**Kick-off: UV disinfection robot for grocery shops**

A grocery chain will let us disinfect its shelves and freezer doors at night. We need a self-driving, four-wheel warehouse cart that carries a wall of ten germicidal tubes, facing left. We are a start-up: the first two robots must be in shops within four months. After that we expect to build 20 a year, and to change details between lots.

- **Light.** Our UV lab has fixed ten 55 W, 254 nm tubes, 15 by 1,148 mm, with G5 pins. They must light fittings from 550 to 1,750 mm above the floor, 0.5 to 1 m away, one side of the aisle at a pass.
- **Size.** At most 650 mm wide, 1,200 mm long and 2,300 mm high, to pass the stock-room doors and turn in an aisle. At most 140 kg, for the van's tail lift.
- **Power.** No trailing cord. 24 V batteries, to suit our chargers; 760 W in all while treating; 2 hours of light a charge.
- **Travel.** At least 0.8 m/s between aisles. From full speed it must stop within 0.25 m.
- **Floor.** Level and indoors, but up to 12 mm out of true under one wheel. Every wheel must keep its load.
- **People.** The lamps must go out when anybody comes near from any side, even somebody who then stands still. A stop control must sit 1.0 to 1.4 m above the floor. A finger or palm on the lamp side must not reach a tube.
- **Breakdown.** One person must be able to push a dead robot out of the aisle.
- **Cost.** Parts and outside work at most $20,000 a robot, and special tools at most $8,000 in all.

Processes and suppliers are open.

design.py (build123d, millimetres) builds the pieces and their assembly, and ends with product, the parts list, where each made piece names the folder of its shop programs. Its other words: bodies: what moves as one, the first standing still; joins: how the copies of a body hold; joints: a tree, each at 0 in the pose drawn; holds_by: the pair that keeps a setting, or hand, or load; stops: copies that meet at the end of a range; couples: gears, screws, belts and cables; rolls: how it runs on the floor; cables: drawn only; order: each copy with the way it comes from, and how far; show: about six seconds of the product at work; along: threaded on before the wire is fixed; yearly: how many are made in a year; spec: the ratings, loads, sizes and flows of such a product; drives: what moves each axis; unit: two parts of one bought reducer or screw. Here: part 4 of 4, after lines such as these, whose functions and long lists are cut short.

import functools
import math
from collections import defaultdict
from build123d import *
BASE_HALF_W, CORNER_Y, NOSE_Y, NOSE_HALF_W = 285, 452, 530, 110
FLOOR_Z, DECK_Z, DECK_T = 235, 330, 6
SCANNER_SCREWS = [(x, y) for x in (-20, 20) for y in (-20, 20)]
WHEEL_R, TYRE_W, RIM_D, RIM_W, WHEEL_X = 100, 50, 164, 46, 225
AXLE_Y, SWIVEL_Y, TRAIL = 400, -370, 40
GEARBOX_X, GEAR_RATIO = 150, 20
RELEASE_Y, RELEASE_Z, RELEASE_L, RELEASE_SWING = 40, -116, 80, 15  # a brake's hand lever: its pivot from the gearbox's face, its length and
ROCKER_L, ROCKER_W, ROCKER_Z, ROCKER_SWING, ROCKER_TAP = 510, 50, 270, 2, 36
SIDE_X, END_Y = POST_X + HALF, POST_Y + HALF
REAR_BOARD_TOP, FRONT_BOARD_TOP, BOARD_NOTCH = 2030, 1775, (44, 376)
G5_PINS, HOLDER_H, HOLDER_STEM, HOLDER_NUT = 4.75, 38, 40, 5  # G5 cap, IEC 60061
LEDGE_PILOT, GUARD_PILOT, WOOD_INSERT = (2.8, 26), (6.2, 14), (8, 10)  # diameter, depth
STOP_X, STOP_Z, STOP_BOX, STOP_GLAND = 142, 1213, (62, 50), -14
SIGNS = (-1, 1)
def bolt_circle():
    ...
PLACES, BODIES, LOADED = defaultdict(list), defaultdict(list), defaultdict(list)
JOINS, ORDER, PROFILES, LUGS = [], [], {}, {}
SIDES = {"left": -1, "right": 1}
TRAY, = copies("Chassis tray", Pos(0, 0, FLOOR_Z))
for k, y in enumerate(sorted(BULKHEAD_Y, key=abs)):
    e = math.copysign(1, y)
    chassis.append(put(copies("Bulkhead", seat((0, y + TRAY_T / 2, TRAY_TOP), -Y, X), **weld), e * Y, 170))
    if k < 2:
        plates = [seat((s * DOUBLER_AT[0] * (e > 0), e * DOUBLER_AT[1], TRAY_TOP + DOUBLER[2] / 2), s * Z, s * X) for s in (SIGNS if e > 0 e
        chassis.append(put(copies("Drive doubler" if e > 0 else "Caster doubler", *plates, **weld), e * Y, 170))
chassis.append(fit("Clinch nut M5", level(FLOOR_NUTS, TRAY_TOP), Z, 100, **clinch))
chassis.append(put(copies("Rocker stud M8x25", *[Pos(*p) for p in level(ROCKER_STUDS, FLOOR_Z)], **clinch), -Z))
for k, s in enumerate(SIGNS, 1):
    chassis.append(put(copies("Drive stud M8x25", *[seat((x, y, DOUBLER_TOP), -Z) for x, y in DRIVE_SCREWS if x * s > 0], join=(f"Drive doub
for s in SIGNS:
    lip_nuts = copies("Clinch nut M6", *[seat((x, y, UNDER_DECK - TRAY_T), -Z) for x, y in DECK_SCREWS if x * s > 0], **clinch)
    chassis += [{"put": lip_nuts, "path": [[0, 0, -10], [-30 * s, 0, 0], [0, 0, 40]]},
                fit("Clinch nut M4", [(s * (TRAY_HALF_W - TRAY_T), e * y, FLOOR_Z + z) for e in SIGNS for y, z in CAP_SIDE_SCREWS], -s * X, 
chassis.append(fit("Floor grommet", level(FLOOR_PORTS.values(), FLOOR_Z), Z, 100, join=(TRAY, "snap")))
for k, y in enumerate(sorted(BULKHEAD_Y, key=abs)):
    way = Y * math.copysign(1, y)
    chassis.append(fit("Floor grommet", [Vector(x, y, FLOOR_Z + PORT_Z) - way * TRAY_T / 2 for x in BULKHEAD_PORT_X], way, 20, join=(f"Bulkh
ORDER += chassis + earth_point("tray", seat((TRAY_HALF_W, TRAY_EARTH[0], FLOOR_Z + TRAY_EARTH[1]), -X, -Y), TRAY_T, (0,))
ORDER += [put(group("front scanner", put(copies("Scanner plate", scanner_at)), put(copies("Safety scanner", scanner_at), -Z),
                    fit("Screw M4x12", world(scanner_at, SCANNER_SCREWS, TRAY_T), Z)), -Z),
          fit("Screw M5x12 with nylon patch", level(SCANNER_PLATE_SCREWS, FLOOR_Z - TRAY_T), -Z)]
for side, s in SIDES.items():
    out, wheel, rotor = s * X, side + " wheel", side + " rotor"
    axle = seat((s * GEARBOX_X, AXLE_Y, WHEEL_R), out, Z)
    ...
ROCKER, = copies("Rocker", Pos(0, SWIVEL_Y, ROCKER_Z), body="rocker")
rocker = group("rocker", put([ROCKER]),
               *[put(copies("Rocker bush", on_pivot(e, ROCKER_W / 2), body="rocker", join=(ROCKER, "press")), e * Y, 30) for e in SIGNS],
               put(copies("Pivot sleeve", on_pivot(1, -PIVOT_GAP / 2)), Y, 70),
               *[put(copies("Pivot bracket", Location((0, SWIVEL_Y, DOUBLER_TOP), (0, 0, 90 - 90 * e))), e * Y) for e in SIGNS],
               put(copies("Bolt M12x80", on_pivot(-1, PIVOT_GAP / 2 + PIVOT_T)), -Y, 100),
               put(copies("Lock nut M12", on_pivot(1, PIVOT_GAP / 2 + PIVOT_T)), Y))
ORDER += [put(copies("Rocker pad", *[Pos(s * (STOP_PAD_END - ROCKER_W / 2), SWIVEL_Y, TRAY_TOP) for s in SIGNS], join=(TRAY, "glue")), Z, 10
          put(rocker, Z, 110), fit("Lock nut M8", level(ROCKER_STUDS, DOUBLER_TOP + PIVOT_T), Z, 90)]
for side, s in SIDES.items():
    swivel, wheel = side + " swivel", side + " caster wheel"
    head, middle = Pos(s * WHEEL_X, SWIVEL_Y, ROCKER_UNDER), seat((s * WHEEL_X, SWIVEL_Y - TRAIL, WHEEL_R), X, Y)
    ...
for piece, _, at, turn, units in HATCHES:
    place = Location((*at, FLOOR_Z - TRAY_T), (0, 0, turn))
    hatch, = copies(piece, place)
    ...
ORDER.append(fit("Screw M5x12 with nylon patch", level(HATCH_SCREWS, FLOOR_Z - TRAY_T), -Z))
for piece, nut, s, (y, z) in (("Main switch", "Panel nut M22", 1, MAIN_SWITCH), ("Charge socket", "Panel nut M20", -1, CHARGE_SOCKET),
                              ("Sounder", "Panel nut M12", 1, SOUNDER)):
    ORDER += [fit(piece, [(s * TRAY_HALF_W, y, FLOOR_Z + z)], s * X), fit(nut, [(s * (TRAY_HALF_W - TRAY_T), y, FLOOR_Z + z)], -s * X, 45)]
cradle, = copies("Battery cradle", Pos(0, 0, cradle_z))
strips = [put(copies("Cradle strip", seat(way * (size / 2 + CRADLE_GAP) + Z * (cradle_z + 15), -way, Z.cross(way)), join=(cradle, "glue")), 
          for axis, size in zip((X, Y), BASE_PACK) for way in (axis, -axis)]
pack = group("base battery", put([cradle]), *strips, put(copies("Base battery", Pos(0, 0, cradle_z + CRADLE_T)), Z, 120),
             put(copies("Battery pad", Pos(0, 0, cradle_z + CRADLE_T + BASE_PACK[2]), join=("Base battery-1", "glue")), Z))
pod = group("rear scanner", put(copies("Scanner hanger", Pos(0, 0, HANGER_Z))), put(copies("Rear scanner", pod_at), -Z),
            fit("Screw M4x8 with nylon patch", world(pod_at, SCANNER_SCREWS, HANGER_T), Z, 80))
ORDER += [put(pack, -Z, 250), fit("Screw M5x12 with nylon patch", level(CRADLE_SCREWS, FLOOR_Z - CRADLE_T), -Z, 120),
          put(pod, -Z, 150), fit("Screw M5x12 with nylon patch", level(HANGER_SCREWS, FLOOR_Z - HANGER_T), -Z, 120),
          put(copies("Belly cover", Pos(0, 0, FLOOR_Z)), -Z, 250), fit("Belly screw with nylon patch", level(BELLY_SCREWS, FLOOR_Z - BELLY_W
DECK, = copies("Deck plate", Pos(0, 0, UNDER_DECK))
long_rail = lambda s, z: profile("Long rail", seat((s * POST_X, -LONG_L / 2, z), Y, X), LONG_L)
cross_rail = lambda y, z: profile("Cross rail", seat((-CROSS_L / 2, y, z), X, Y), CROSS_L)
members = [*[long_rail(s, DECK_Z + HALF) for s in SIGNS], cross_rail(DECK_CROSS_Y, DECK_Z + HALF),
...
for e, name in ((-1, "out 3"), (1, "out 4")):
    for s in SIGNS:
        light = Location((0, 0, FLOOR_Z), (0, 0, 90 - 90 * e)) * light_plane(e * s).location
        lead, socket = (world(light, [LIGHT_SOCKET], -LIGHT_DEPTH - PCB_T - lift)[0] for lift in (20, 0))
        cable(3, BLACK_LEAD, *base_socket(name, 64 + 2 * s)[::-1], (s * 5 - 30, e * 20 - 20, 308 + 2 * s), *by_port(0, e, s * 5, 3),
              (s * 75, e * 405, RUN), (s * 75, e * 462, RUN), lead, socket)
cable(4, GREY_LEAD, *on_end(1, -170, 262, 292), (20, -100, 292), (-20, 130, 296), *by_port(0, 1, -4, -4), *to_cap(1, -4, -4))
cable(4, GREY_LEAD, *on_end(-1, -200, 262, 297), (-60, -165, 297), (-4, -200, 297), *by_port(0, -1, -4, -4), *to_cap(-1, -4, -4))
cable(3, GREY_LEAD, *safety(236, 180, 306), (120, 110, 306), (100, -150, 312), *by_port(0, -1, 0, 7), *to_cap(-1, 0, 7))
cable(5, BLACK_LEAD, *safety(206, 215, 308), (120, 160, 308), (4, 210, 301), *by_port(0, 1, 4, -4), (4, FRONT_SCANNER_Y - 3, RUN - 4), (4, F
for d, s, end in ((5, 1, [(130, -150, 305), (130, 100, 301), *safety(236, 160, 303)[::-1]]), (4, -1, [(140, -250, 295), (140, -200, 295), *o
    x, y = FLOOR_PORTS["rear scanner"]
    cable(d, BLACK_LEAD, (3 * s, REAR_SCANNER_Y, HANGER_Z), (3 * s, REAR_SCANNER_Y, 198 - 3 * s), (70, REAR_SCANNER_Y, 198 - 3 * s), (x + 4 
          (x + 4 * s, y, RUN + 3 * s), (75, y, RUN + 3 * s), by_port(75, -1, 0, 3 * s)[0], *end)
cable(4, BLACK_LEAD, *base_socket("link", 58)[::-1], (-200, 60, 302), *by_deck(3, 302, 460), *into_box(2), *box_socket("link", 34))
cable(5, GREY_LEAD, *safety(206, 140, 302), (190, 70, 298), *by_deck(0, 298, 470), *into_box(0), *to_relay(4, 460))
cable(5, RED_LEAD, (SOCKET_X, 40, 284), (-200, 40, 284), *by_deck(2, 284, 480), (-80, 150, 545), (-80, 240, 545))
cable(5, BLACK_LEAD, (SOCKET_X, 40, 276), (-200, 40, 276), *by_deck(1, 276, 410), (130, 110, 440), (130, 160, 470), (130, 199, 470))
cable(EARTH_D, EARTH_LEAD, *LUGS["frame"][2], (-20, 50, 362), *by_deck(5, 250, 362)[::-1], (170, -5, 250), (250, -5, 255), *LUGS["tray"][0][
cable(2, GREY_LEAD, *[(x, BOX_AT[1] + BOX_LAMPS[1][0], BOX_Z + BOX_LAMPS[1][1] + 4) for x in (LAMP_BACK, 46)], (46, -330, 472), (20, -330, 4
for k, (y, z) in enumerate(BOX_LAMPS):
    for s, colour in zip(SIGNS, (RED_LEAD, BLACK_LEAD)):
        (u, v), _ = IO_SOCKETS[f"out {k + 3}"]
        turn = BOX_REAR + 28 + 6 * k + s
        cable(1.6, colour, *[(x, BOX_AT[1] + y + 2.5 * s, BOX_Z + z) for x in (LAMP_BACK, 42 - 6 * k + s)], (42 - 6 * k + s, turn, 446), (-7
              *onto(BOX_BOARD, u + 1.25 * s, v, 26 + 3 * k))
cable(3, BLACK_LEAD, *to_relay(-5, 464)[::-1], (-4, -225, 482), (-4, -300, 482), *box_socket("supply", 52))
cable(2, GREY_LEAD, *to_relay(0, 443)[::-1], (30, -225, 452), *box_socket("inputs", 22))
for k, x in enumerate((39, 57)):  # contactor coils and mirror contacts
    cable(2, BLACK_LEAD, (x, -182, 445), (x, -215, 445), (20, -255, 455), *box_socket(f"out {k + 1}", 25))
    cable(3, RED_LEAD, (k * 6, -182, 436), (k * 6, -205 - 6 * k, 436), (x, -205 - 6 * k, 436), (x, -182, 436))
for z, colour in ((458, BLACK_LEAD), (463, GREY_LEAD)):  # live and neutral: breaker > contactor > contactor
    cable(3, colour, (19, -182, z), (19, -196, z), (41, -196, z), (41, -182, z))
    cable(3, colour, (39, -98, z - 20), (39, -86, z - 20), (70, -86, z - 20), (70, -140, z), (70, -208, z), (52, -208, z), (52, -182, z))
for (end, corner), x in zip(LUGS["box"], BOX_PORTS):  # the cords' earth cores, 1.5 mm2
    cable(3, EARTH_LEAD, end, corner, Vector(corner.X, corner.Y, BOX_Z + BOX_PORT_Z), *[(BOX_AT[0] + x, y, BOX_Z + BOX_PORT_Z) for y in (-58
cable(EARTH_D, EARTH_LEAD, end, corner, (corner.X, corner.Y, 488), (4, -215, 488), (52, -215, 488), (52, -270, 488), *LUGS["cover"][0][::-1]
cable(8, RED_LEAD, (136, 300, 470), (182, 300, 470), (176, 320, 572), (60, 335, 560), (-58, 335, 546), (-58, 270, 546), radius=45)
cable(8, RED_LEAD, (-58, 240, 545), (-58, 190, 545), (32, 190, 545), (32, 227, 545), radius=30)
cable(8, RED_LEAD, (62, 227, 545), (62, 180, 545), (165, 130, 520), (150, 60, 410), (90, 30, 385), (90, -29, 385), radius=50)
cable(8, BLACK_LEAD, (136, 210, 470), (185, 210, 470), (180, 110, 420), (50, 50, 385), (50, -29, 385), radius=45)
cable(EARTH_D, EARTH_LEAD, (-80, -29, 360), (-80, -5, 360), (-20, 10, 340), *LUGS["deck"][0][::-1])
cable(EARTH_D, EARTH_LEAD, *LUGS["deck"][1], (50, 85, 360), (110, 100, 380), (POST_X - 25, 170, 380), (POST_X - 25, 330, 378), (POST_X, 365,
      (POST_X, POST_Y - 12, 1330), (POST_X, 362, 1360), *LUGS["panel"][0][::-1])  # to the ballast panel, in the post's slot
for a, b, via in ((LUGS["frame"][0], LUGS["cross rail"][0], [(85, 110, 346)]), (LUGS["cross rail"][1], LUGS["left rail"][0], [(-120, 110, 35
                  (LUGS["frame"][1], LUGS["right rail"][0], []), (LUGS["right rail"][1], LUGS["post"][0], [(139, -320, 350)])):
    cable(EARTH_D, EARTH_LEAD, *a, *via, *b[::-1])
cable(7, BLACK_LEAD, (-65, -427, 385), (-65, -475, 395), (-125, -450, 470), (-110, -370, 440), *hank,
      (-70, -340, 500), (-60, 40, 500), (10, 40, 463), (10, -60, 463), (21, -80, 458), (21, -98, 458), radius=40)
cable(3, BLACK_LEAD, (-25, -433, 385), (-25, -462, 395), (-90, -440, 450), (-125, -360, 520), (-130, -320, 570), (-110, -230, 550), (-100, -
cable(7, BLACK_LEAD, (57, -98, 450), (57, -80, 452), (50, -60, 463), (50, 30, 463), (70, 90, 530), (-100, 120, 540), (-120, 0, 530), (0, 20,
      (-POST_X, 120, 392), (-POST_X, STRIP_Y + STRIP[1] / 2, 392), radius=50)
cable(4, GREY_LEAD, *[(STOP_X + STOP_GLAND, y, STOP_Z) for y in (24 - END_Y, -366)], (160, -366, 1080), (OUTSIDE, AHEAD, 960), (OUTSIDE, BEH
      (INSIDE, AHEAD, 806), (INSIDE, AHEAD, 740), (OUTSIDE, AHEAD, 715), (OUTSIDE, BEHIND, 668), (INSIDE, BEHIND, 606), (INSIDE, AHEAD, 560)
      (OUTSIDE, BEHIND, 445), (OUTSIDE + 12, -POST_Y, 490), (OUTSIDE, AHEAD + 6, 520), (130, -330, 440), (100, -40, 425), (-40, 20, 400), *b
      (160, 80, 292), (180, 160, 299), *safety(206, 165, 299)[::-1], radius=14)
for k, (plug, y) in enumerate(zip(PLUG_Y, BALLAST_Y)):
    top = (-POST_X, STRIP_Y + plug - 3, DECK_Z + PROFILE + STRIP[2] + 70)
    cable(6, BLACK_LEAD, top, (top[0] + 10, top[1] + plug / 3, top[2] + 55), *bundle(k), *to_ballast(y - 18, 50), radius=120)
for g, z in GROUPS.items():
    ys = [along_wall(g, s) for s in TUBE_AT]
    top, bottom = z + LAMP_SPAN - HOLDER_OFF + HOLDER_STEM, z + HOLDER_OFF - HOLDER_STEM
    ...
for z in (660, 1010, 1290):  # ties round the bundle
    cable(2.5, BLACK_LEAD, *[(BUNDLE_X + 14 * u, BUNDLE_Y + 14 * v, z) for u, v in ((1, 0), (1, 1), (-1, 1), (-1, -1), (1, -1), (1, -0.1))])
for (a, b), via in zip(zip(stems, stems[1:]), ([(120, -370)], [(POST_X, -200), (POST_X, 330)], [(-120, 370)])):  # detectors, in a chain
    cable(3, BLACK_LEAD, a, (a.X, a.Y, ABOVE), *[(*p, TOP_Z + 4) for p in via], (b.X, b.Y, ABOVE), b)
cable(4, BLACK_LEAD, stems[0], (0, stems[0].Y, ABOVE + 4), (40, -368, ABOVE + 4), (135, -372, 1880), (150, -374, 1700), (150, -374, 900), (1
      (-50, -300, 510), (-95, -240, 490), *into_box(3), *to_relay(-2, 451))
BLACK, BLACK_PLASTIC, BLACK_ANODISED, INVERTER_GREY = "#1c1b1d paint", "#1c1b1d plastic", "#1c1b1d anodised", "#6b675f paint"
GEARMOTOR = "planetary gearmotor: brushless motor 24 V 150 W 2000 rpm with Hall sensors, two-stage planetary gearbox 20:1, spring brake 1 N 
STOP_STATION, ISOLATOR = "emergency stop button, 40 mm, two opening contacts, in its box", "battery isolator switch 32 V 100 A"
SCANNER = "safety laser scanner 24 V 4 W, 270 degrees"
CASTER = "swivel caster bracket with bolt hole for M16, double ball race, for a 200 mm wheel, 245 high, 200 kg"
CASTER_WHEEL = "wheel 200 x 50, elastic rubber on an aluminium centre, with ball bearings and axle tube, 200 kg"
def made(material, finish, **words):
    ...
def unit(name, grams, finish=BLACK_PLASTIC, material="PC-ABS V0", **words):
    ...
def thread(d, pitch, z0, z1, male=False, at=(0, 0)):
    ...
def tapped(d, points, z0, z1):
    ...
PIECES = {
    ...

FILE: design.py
    "Tail cap": made("PA12", BLACK_PLASTIC),
    "Nose cap": made("PA12", BLACK_PLASTIC),
    "Tail light lens": made("acrylic", "#ff4a38 plastic", folder="lens"),
    "Head light lens": made("acrylic", "white plastic", folder="lens"),
    "Tail light board": made("FR4", "green plastic"),
    "Head light board": made("FR4", "green plastic"),
    "IO board": made("FR4", "green plastic"),
    "Belly cover": made("ABS", BLACK_PLASTIC),
    "Battery cradle": made("aluminium 5052-H32", "aluminium"),
    "Battery pad": made("foam", "black rubber"),
    "Cradle strip": made("foam", "black rubber"),
    "Scanner plate": made("aluminium 5052-H32", BLACK),
    "Scanner hanger": made("aluminium 5052-H32", "aluminium"),
    "Drive bracket": made("structural steel S355", BLACK),
    "Bearing housing": made("aluminium 6061-T6", BLACK_ANODISED),
    "Wheel shaft": made("steel C45", "blackened steel"),
    "Seal sleeve": made("stainless steel 303", "stainless steel"),
    "Pivot sleeve": made("stainless steel 303", "stainless steel"),
    "Panel spacer": made("aluminium 6061-T6", "aluminium"),
    "Drive hub": made("aluminium 6061-T6", BLACK_ANODISED),
    "Tyre": made("rubber NR", "black rubber"),
    "Rocker": made("aluminium 6061-T6", "aluminium", threads=tapped(16, [(s * WHEEL_X, 0) for s in SIGNS], -ROCKER_W / 2, ROCKER_TAP - ROCKER_W / 2)),
    "Pivot bracket": made("structural steel S355", "zinc steel"),
    "Rocker pad": made("rubber NR", "black rubber"),
    "Post": made("aluminium 6063-T6", "aluminium"),
    "Long rail": made("aluminium 6063-T6", "aluminium"),
    "Cross rail": made("aluminium 6063-T6", "aluminium"),
    "Gusset": made("aluminium 6061-T6", "aluminium"),
    "Corner bracket": unit("gusset bracket 40 x 40 x 36 for slot 8, bare", 45, "aluminium", "aluminium"),
    "Slot cover": made("aluminium 6063-T6", "aluminium"),
    "Rear lower board": made("plywood", "pine"),
    "Rear upper board": made("plywood", "pine"),
    "Front board": made("plywood", "pine"),
    "End ledge": made("plywood", "pine"),
    "Middle ledge": made("plywood", "pine"),
    "Side strip": made("plywood", "pine"),
    "Long seam strip": made("plywood", "pine"),
    "Short seam strip": made("plywood", "pine"),
    "Reflector": made("aluminium 1050-H14", "aluminium"),
    "Lamp guard": made("aluminium 5052-H32", "#62bde8 anodised"),
    "Ballast panel": made("aluminium 5052-H32", "#5c5a55 paint"),
    "Switch box": made("aluminium 5052-H32", BLACK),
    "Switch box cover": made("aluminium 5052-H32", BLACK),
    "Saddle": made("aluminium 5052-H32", INVERTER_GREY),
    "Battery clamp": made("aluminium 5052-H32", "aluminium"),
    "Clamp leg": made("aluminium 5052-H32", "aluminium"),
    "Gearbox": unit(GEARMOTOR, 1150, "blackened steel", "steel", threads=tapped(6, bolt_circle(), 0, -13)),
    "Gearbox output": unit(GEARMOTOR, 400, "steel", "steel"),
    "Motor stator": unit(GEARMOTOR, 950, BLACK, "steel"),
    "Motor rotor": unit(GEARMOTOR, 420, "steel", "steel"),
    "Motor brake": unit(GEARMOTOR, 330, "zinc steel", "steel"),
    "Brake lever": unit(GEARMOTOR, 45, "blackened steel", "steel"),
    "Motor encoder": unit(GEARMOTOR, 40),
    "Caster race": unit(CASTER, 380, "blackened steel", "steel"),
    "Caster fork": unit(CASTER, 950, BLACK, "steel"),
    "Caster hub": unit(CASTER_WHEEL, 950, BLACK, "aluminium"),
    "Caster tyre": unit(CASTER_WHEEL, 520, "black rubber", "rubber NR"),
    "Caster axle tube": unit(CASTER_WHEEL, 85, "zinc steel", "steel"),
    "Rocker bush": unit("flanged bush of oiled sintered bronze 20 x 24 x 20", 20, "bronze", "sintered bronze"),
    "Bearing 6004 inner ring": {"bought": "BEARING 6004"},
    "Bearing 6004 outer ring": {"bought": "BEARING 6004"},
    "Circlip 42": unit("circlip DIN 472 42 x 1.75", 5, "blackened steel", "spring steel", flexible=True),
    "Lip seal": unit("lip seal DIN 3760 25 x 42 x 7", 12, "black rubber", "rubber NBR"),
    "Hub key": unit("parallel key DIN 6885 A 6 x 6 x 18", 5, "steel", "steel C45"),
    "Gearbox key": unit("parallel key DIN 6885 A 5 x 5 x 18", 3, "steel", "steel C45"),
    "Base battery": unit("lithium-ion battery pack 24 V 20 Ah with protection board (BMS) and thermistor", 4200, "#24457a plastic"),
    "Lamp battery": unit("lithium-ion battery pack 24 V 80 Ah with protection board (BMS) and thermistor", 14500, "#2a2a30 plastic"),
    "Motor driver": unit("dual brushless motor driver 24 V 2 x 20 A with safe torque off", 520, BLACK_ANODISED, "aluminium"),
    "Computer": unit("fanless navigation computer 12 V 25 W with IMU", 850, "aluminium", "aluminium"),
    "Converter": unit("DC-DC converter 24 V to 12 V 10 A", 280, "aluminium", "aluminium"),
    "Safety controller": unit("safety controller 24 V 5 W with speed monitoring, seven two-channel inputs and four two-pole outputs 2 A", 320, "yellow plastic"),
    "Fuse block": unit("six-way fuse block 32 V with minus bus and snap-on lid, fuses 30 A, 10 A, 5 A and 3 A", 150),
    "Main switch": unit("rotary main switch 32 V 50 A, 22 mm", 70, "#7a2018 plastic", threads=thread(22, 1.5, 0, -14, True)),
    "Pack fuses": unit("two-way fuse holder 32 V with snap-on lid, 40 A and 15 A fuses", 70),
    "Charge socket": unit("keyed charge socket with touch-proof female contacts, five poles, 32 V 30 A a pole", 35, threads=thread(20, 1, 0, -14, True)),
    "Sounder": unit("piezo sounder 24 V 0.5 W, 85 dB", 8, threads=thread(12, 1, 0, -12, True)),
    "Panel nut M22": unit("panel nut M22x1.5", 8, "zinc steel", "steel", threads=thread(22, 1.5, 0, 5)),
    "Panel nut M20": unit("panel nut M20x1", 6, "zinc steel", "steel", threads=thread(20, 1, 0, 4)),
    "Panel nut M12": unit("panel nut M12x1", 2, "zinc steel", "steel", threads=thread(12, 1, 0, 3)),
    "Safety scanner": unit(SCANNER, 600, threads=tapped(4, SCANNER_SCREWS, 0, -10)),
    "Rear scanner": unit(SCANNER, 600, threads=tapped(4, SCANNER_SCREWS, 0, -10)),
    "Stereo camera": unit("stereo camera, USB, 2 W", 110),
    "Radio": unit("Wi-Fi bridge with two-channel radio stop receiver 12 V 3 W", 120),
    "Motion detector": unit("thermal-array presence detector 24 V 0.5 W, self-testing, with two opening contacts", 25, "white plastic"),
    "Inverter": unit("sine inverter 24 V to 120 V 1000 W with fan and thermal cut-out", 4200, INVERTER_GREY, "aluminium"),
    "Inverter plug": unit("mains plug NEMA 5-15 125 V 15 A", 40),
    "Coil supply": unit("plug-in power supply 120 V to 24 V 12 W", 90),
    "Ballast plug": unit("fused mains plug NEMA 5-15 125 V 3 A", 60, "white plastic"),
    "Power strip": unit("five-way power strip 125 V 15 A", 320, "white plastic"),
    "Lamp fuse": unit("two-way fuse holder 32 V with 50 A and 25 A fuses", 70, "light grey plastic"),
    "Lamp isolator": unit(ISOLATOR, 140, "light grey plastic"),
    "Isolator knob": unit(ISOLATOR, 15, "light grey plastic"),
    "DIN rail": unit("top-hat rail EN 60715 35 x 7.5", 25, "zinc steel", "steel"),
    "Safety relay": unit("two-channel safety relay 24 V with monitored reset and contactor feedback", 120, "yellow plastic"),
    "Breaker": unit("residual-current circuit breaker 120 V 10 A 30 mA", 130, "light grey plastic"),
    "Contactor": unit("two-pole contactor 25 A with mirror contact, coil 24 V 2 W", 130, "light grey plastic"),
    "Red pilot lamp": unit("red LED pilot lamp 24 V 0.4 W", 8, "#ff3020 plastic", threads=thread(12, 1, 0, -12, True)),
    "Reset button": unit("blue LED reset button 24 V 0.4 W", 12, "#2a35ff plastic", threads=thread(12, 1, 0, -12, True)),
    "Stop button box": unit(STOP_STATION, 130, "#f0a010 plastic"),
    "Stop button": unit(STOP_STATION, 25, "#d82a10 plastic"),
    "Ballast": unit("electronic ballast for two 55 W tubes, 120 V, 425 mA", 600, "light grey paint", "steel"),
    "UV tube": unit("germicidal UV-C lamp tube 55 W, 254 nm, 15 x 1148, G5", 110, "#c8f8ff plastic", "glass"),
    "Lamp holder": unit("twist-lock ceramic lamp holder G5, 600 V, M10x1 stem", 35, "white plastic", "ceramic", threads=thread(10, 1, 0, -HOLDER_STEM, True)),
    "Floor grommet": unit("grommet for a 25 mm hole in 3 mm sheet", 2, "black rubber", "rubber EPDM"),
    "Deck grommet": unit("grommet for a 36 mm hole in 6 mm plate", 4, "black rubber", "rubber EPDM"),
    "Box grommet": unit("grommet for a 20 mm hole in 1.5 mm sheet", 1, "black rubber", "rubber EPDM"),
    "Cable gland": unit("cable gland M20x1.5 with strain relief, for 6 to 12 mm", 10, BLACK_PLASTIC, "PA6", threads=thread(20, 1.5, 0, -9, True)),
    "Gland nut": unit("lock nut M20x1.5 for cable glands", 3, BLACK_PLASTIC, "PA6", threads=thread(20, 1.5, 0, 5)),
    "Earth stud": {"bought": "STUD M5x20"},
    "Earth screw": {"bought": "ISO7380 M5x16", "finish": "zinc steel"},
    "Toothed lock washer": unit("toothed lock washer DIN 6798 A M5", 0.3, "zinc steel", "spring steel"),
    "Earth lug": unit("crimp ring lug DIN 46234 5-2.5", 0.9, "copper", "copper"),
    "Earth nut": {"bought": "ISO7040 M5"},
    "Frame earth screw": {"bought": "ISO7380 M8x12", "finish": "zinc steel"},
    "Frame earth washer": unit("toothed lock washer DIN 6798 A M8", 0.8, "zinc steel", "spring steel"),
    "Frame earth lug": unit("crimp ring lug DIN 46234 8-2.5", 1.3, "copper", "copper"),
    "Cable tie": unit("cable tie 4.8 x 250, UV-stable", 2, BLACK_PLASTIC, "PA6", flexible=True),
    "Slot nut M8": unit("toothed slot nut M8 for slot 8, with spring ball", 12, "zinc steel", "steel", threads=thread(8, 1.25, 2.5, -6)),
    "Slot nut M5": unit("toothed slot nut M5 for slot 8, with spring ball", 14, "zinc steel", "steel", threads=thread(5, 0.8, 2.5, -6)),
    "Frame screw M8x12 with thread lock": {"bought": "ISO7380 M8x12", "finish": "zinc steel"},
    "Frame screw M8x16 with thread lock": {"bought": "ISO7380 M8x16", "finish": "zinc steel"},
    "Frame screw M8x20 with thread lock": {"bought": "ISO7380 M8x20", "finish": "zinc steel"},
    "Frame screw M8x25 with thread lock": {"bought": "ISO7380 M8x25", "finish": "zinc steel"},
    "Gearbox screw with thread lock": {"bought": "ISO4762 M6x25"},
    "Caster screw with thread lock": {"bought": "ISO4762 M16x50"},
    "Bolt M12x80": {"bought": "ISO4017 M12x80", "finish": "blackened steel"},
    "Wall screw with thread lock": unit("button head screw M8x25 with captive washer", 13, "zinc steel", "steel", threads=thread(8, 1.25, 0, -23.4, True)),
    "Belly screw with nylon patch": unit("button head screw M5x12 with captive washer", 3, "blackened steel", "steel", threads=thread(5, 0.8, 0, -11, True)),
    "Deck screw with thread lock": {"bought": "ISO10642 M6x16", "finish": "blackened steel"},
    "Cap screw M4x12": {"bought": "ISO10642 M4x12"},
    "Screw M5x12 with nylon patch": {"bought": "ISO7380 M5x12"},
    "Screw M5x16": {"bought": "ISO7380 M5x16"},
    "Screw M4x8 with nylon patch": {"bought": "ISO7380 M4x8", "finish": "blackened steel"},
    "Screw M4x12": {"bought": "ISO7380 M4x12", "finish": "blackened steel"},
    "Board screw M3x6": {"bought": "ISO7045 M3x6"},
    "Light screw": {"bought": "TAPPING 2.9x9.5"},
    "Reflector screw": {"bought": "TAPPING 3.5x9.5"},
    "Tapping screw 3.5x16": {"bought": "TAPPING 3.5x16"},
    "Ledge screw": {"bought": "WOOD 4x35"},
    "Dome nut with thread lock": {"bought": "DIN1587 M12", "finish": "blackened steel"},  # all M12 nuts 30 N m
    "Lock nut M12": {"bought": "ISO7040 M12"},
    "Lock nut M8": {"bought": "ISO7040 M8"},
    "Lock nut M4": {"bought": "ISO10511 M4"},

    "Holder nut": {"bought": "ISO4035 M10x1"},
    "Shaft washer": unit("hardened washer DIN 6340 M12", 32, "zinc steel", "steel"),
    "Axle washer": {"bought": "ISO7089 M12"},
    "Clinch nut M4": {"bought": "CLINCH M4"},
    "Clinch nut M5": {"bought": "CLINCH M5"},
    "Clinch nut M6": {"bought": "CLINCH M6"},
    "Clinch nut M8": unit("self-clinching nut M8", 4, "zinc steel", "steel", threads=thread(8, 1.25, 5.5, -0.9)),
    "Standoff": {"bought": "STANDOFF M3x10"},
    "Drive stud M8x25": unit("flush-head self-clinching stud M8x25", 9, "zinc steel", "steel", threads=thread(8, 1.25, 4, 25, True)),
    "Rocker stud M8x25": unit("flush-head self-clinching stud M8x25", 9, "zinc steel", "steel", threads=thread(8, 1.25, 4, 25, True)),
    "Stud M4x12": {"bought": "STUD M4x12"},
    "Stud M4x8": {"bought": "STUD M4x8"},
    "Cap insert": {"bought": "INSERT M4x6"},
    "Wood insert M4": unit("screw-in insert M4 for wood, 8 x 10", 2, "zinc steel", "steel",
                           threads=thread(4, 0.7, 0, -WOOD_INSERT[1]) + thread(WOOD_INSERT[0], -2.5, 0, -WOOD_INSERT[1], True)),
}

product = {
    "name": "UV disinfection mobile robot",
    "yearly": 20,
    "pieces": {name: words if "bought" in words else {"folder": name.lower().replace(" ", "_"), **words} for name, words in PIECES.items()},
    "bodies": dict(BODIES),
    "joins": JOINS,
    "joints": [
        # A flat floor keeps the rocker level; on an uneven one each caster rises or sinks by up to 8 mm
        {"name": "rocker", "type": "hinge", "on": "frame", "moves": "rocker", "at": [0, SWIVEL_Y, ROCKER_Z], "axis": [0, 1, 0],
         "range": [-ROCKER_SWING, ROCKER_SWING], "holds_by": "load"},
        *[joint for side, s in SIDES.items() for joint in (
            {"name": f"{side} wheel", "type": "hinge", "on": "frame", "moves": f"{side} wheel", "at": [s * WHEEL_X, AXLE_Y, WHEEL_R], "axis": [1, 0, 0]},
            {"name": f"{side} rotor", "type": "hinge", "on": "frame", "moves": f"{side} rotor", "at": [s * (GEARBOX_X - 80), AXLE_Y, WHEEL_R], "axis": [1, 0, 0]},
            {"name": f"{side} swivel", "type": "hinge", "on": "rocker", "moves": f"{side} swivel", "at": [s * WHEEL_X, SWIVEL_Y, FLOOR_Z], "axis": [0, 0, 1]},
            {"name": f"{side} caster wheel", "type": "hinge", "on": f"{side} swivel", "moves": f"{side} caster wheel",
             "at": [s * WHEEL_X, SWIVEL_Y - TRAIL, WHEEL_R], "axis": [1, 0, 0]})],
        *[{"name": f"{side} brake lever", "type": "hinge", "on": "frame", "moves": f"{side} brake lever", "at": [s * (GEARBOX_X + RELEASE_Z), AXLE_Y + RELEASE_Y, WHEEL_R],
           "axis": [0, 0, -s], "range": [0, RELEASE_SWING], "holds_by": [f"Brake lever-{k}", f"Motor brake-{k}"]} for k, (side, s) in enumerate(SIDES.items(), 1)],
        {"name": "stop", "type": "slide", "on": "frame", "moves": "stop button", "at": [STOP_X, -END_Y - STOP_BOX[1], STOP_Z], "axis": [0, 1, 0],
         "range": [0, STOP_STROKE], "holds_by": ["Stop button-1", "Stop button box-1"]},
        {"name": "isolator", "type": "hinge", "on": "frame", "moves": "isolator knob", "at": list(isolator_at.position), "axis": [0, 0, 1],
         "range": [0, 90], "holds_by": ["Isolator knob-1", "Lamp isolator-1"]}],
    "stops": [{"joint": "rocker", "at": s * ROCKER_SWING, "between": [ROCKER, f"Rocker pad-{k}"]} for k, s in enumerate(SIGNS, 1)],
    "couples": [{"follows": f"{side} rotor", "drive": f"{side} wheel", "ratio": GEAR_RATIO, "between": [f"Motor rotor-{k}", f"Gearbox output-{k}"], "unit": True}
                for k, side in enumerate(SIDES, 1)],
    "drives": [{"joint": f"{side} wheel", "by": [f"Motor stator-{k}", f"Motor rotor-{k}"], "rated": 8, "peak": 20, "speed": 570, "brake": True}
               for k, side in enumerate(SIDES, 1)],
    "rolls": {"along": [0, 1, 0], "wheels": [["left wheel", "Tyre-1"], ["right wheel", "Tyre-2"], ["left caster wheel", "Caster tyre-1"], ["right caster wheel", "Caster tyre-2"]]},
    "cables": CABLES,
    "order": ORDER,
    "show": [{"light": True, "seconds": 0.5}, {"move": {"roll": 700}, "seconds": 2.5, "steady": True},
             {"move": {"left swivel": 180, "right swivel": 180}, "seconds": 1}, {"move": {"roll": 0}, "seconds": 2},
             {"move": {"stop": STOP_STROKE}, "light": False, "seconds": 0.5}],
    "spec": {"grams": 118000, "size": [2 * BASE_HALF_W, 2 * NOSE_Y, REAR_BOARD_TOP], "volts": 24, "watts": 760, "run_hours": 2},
}
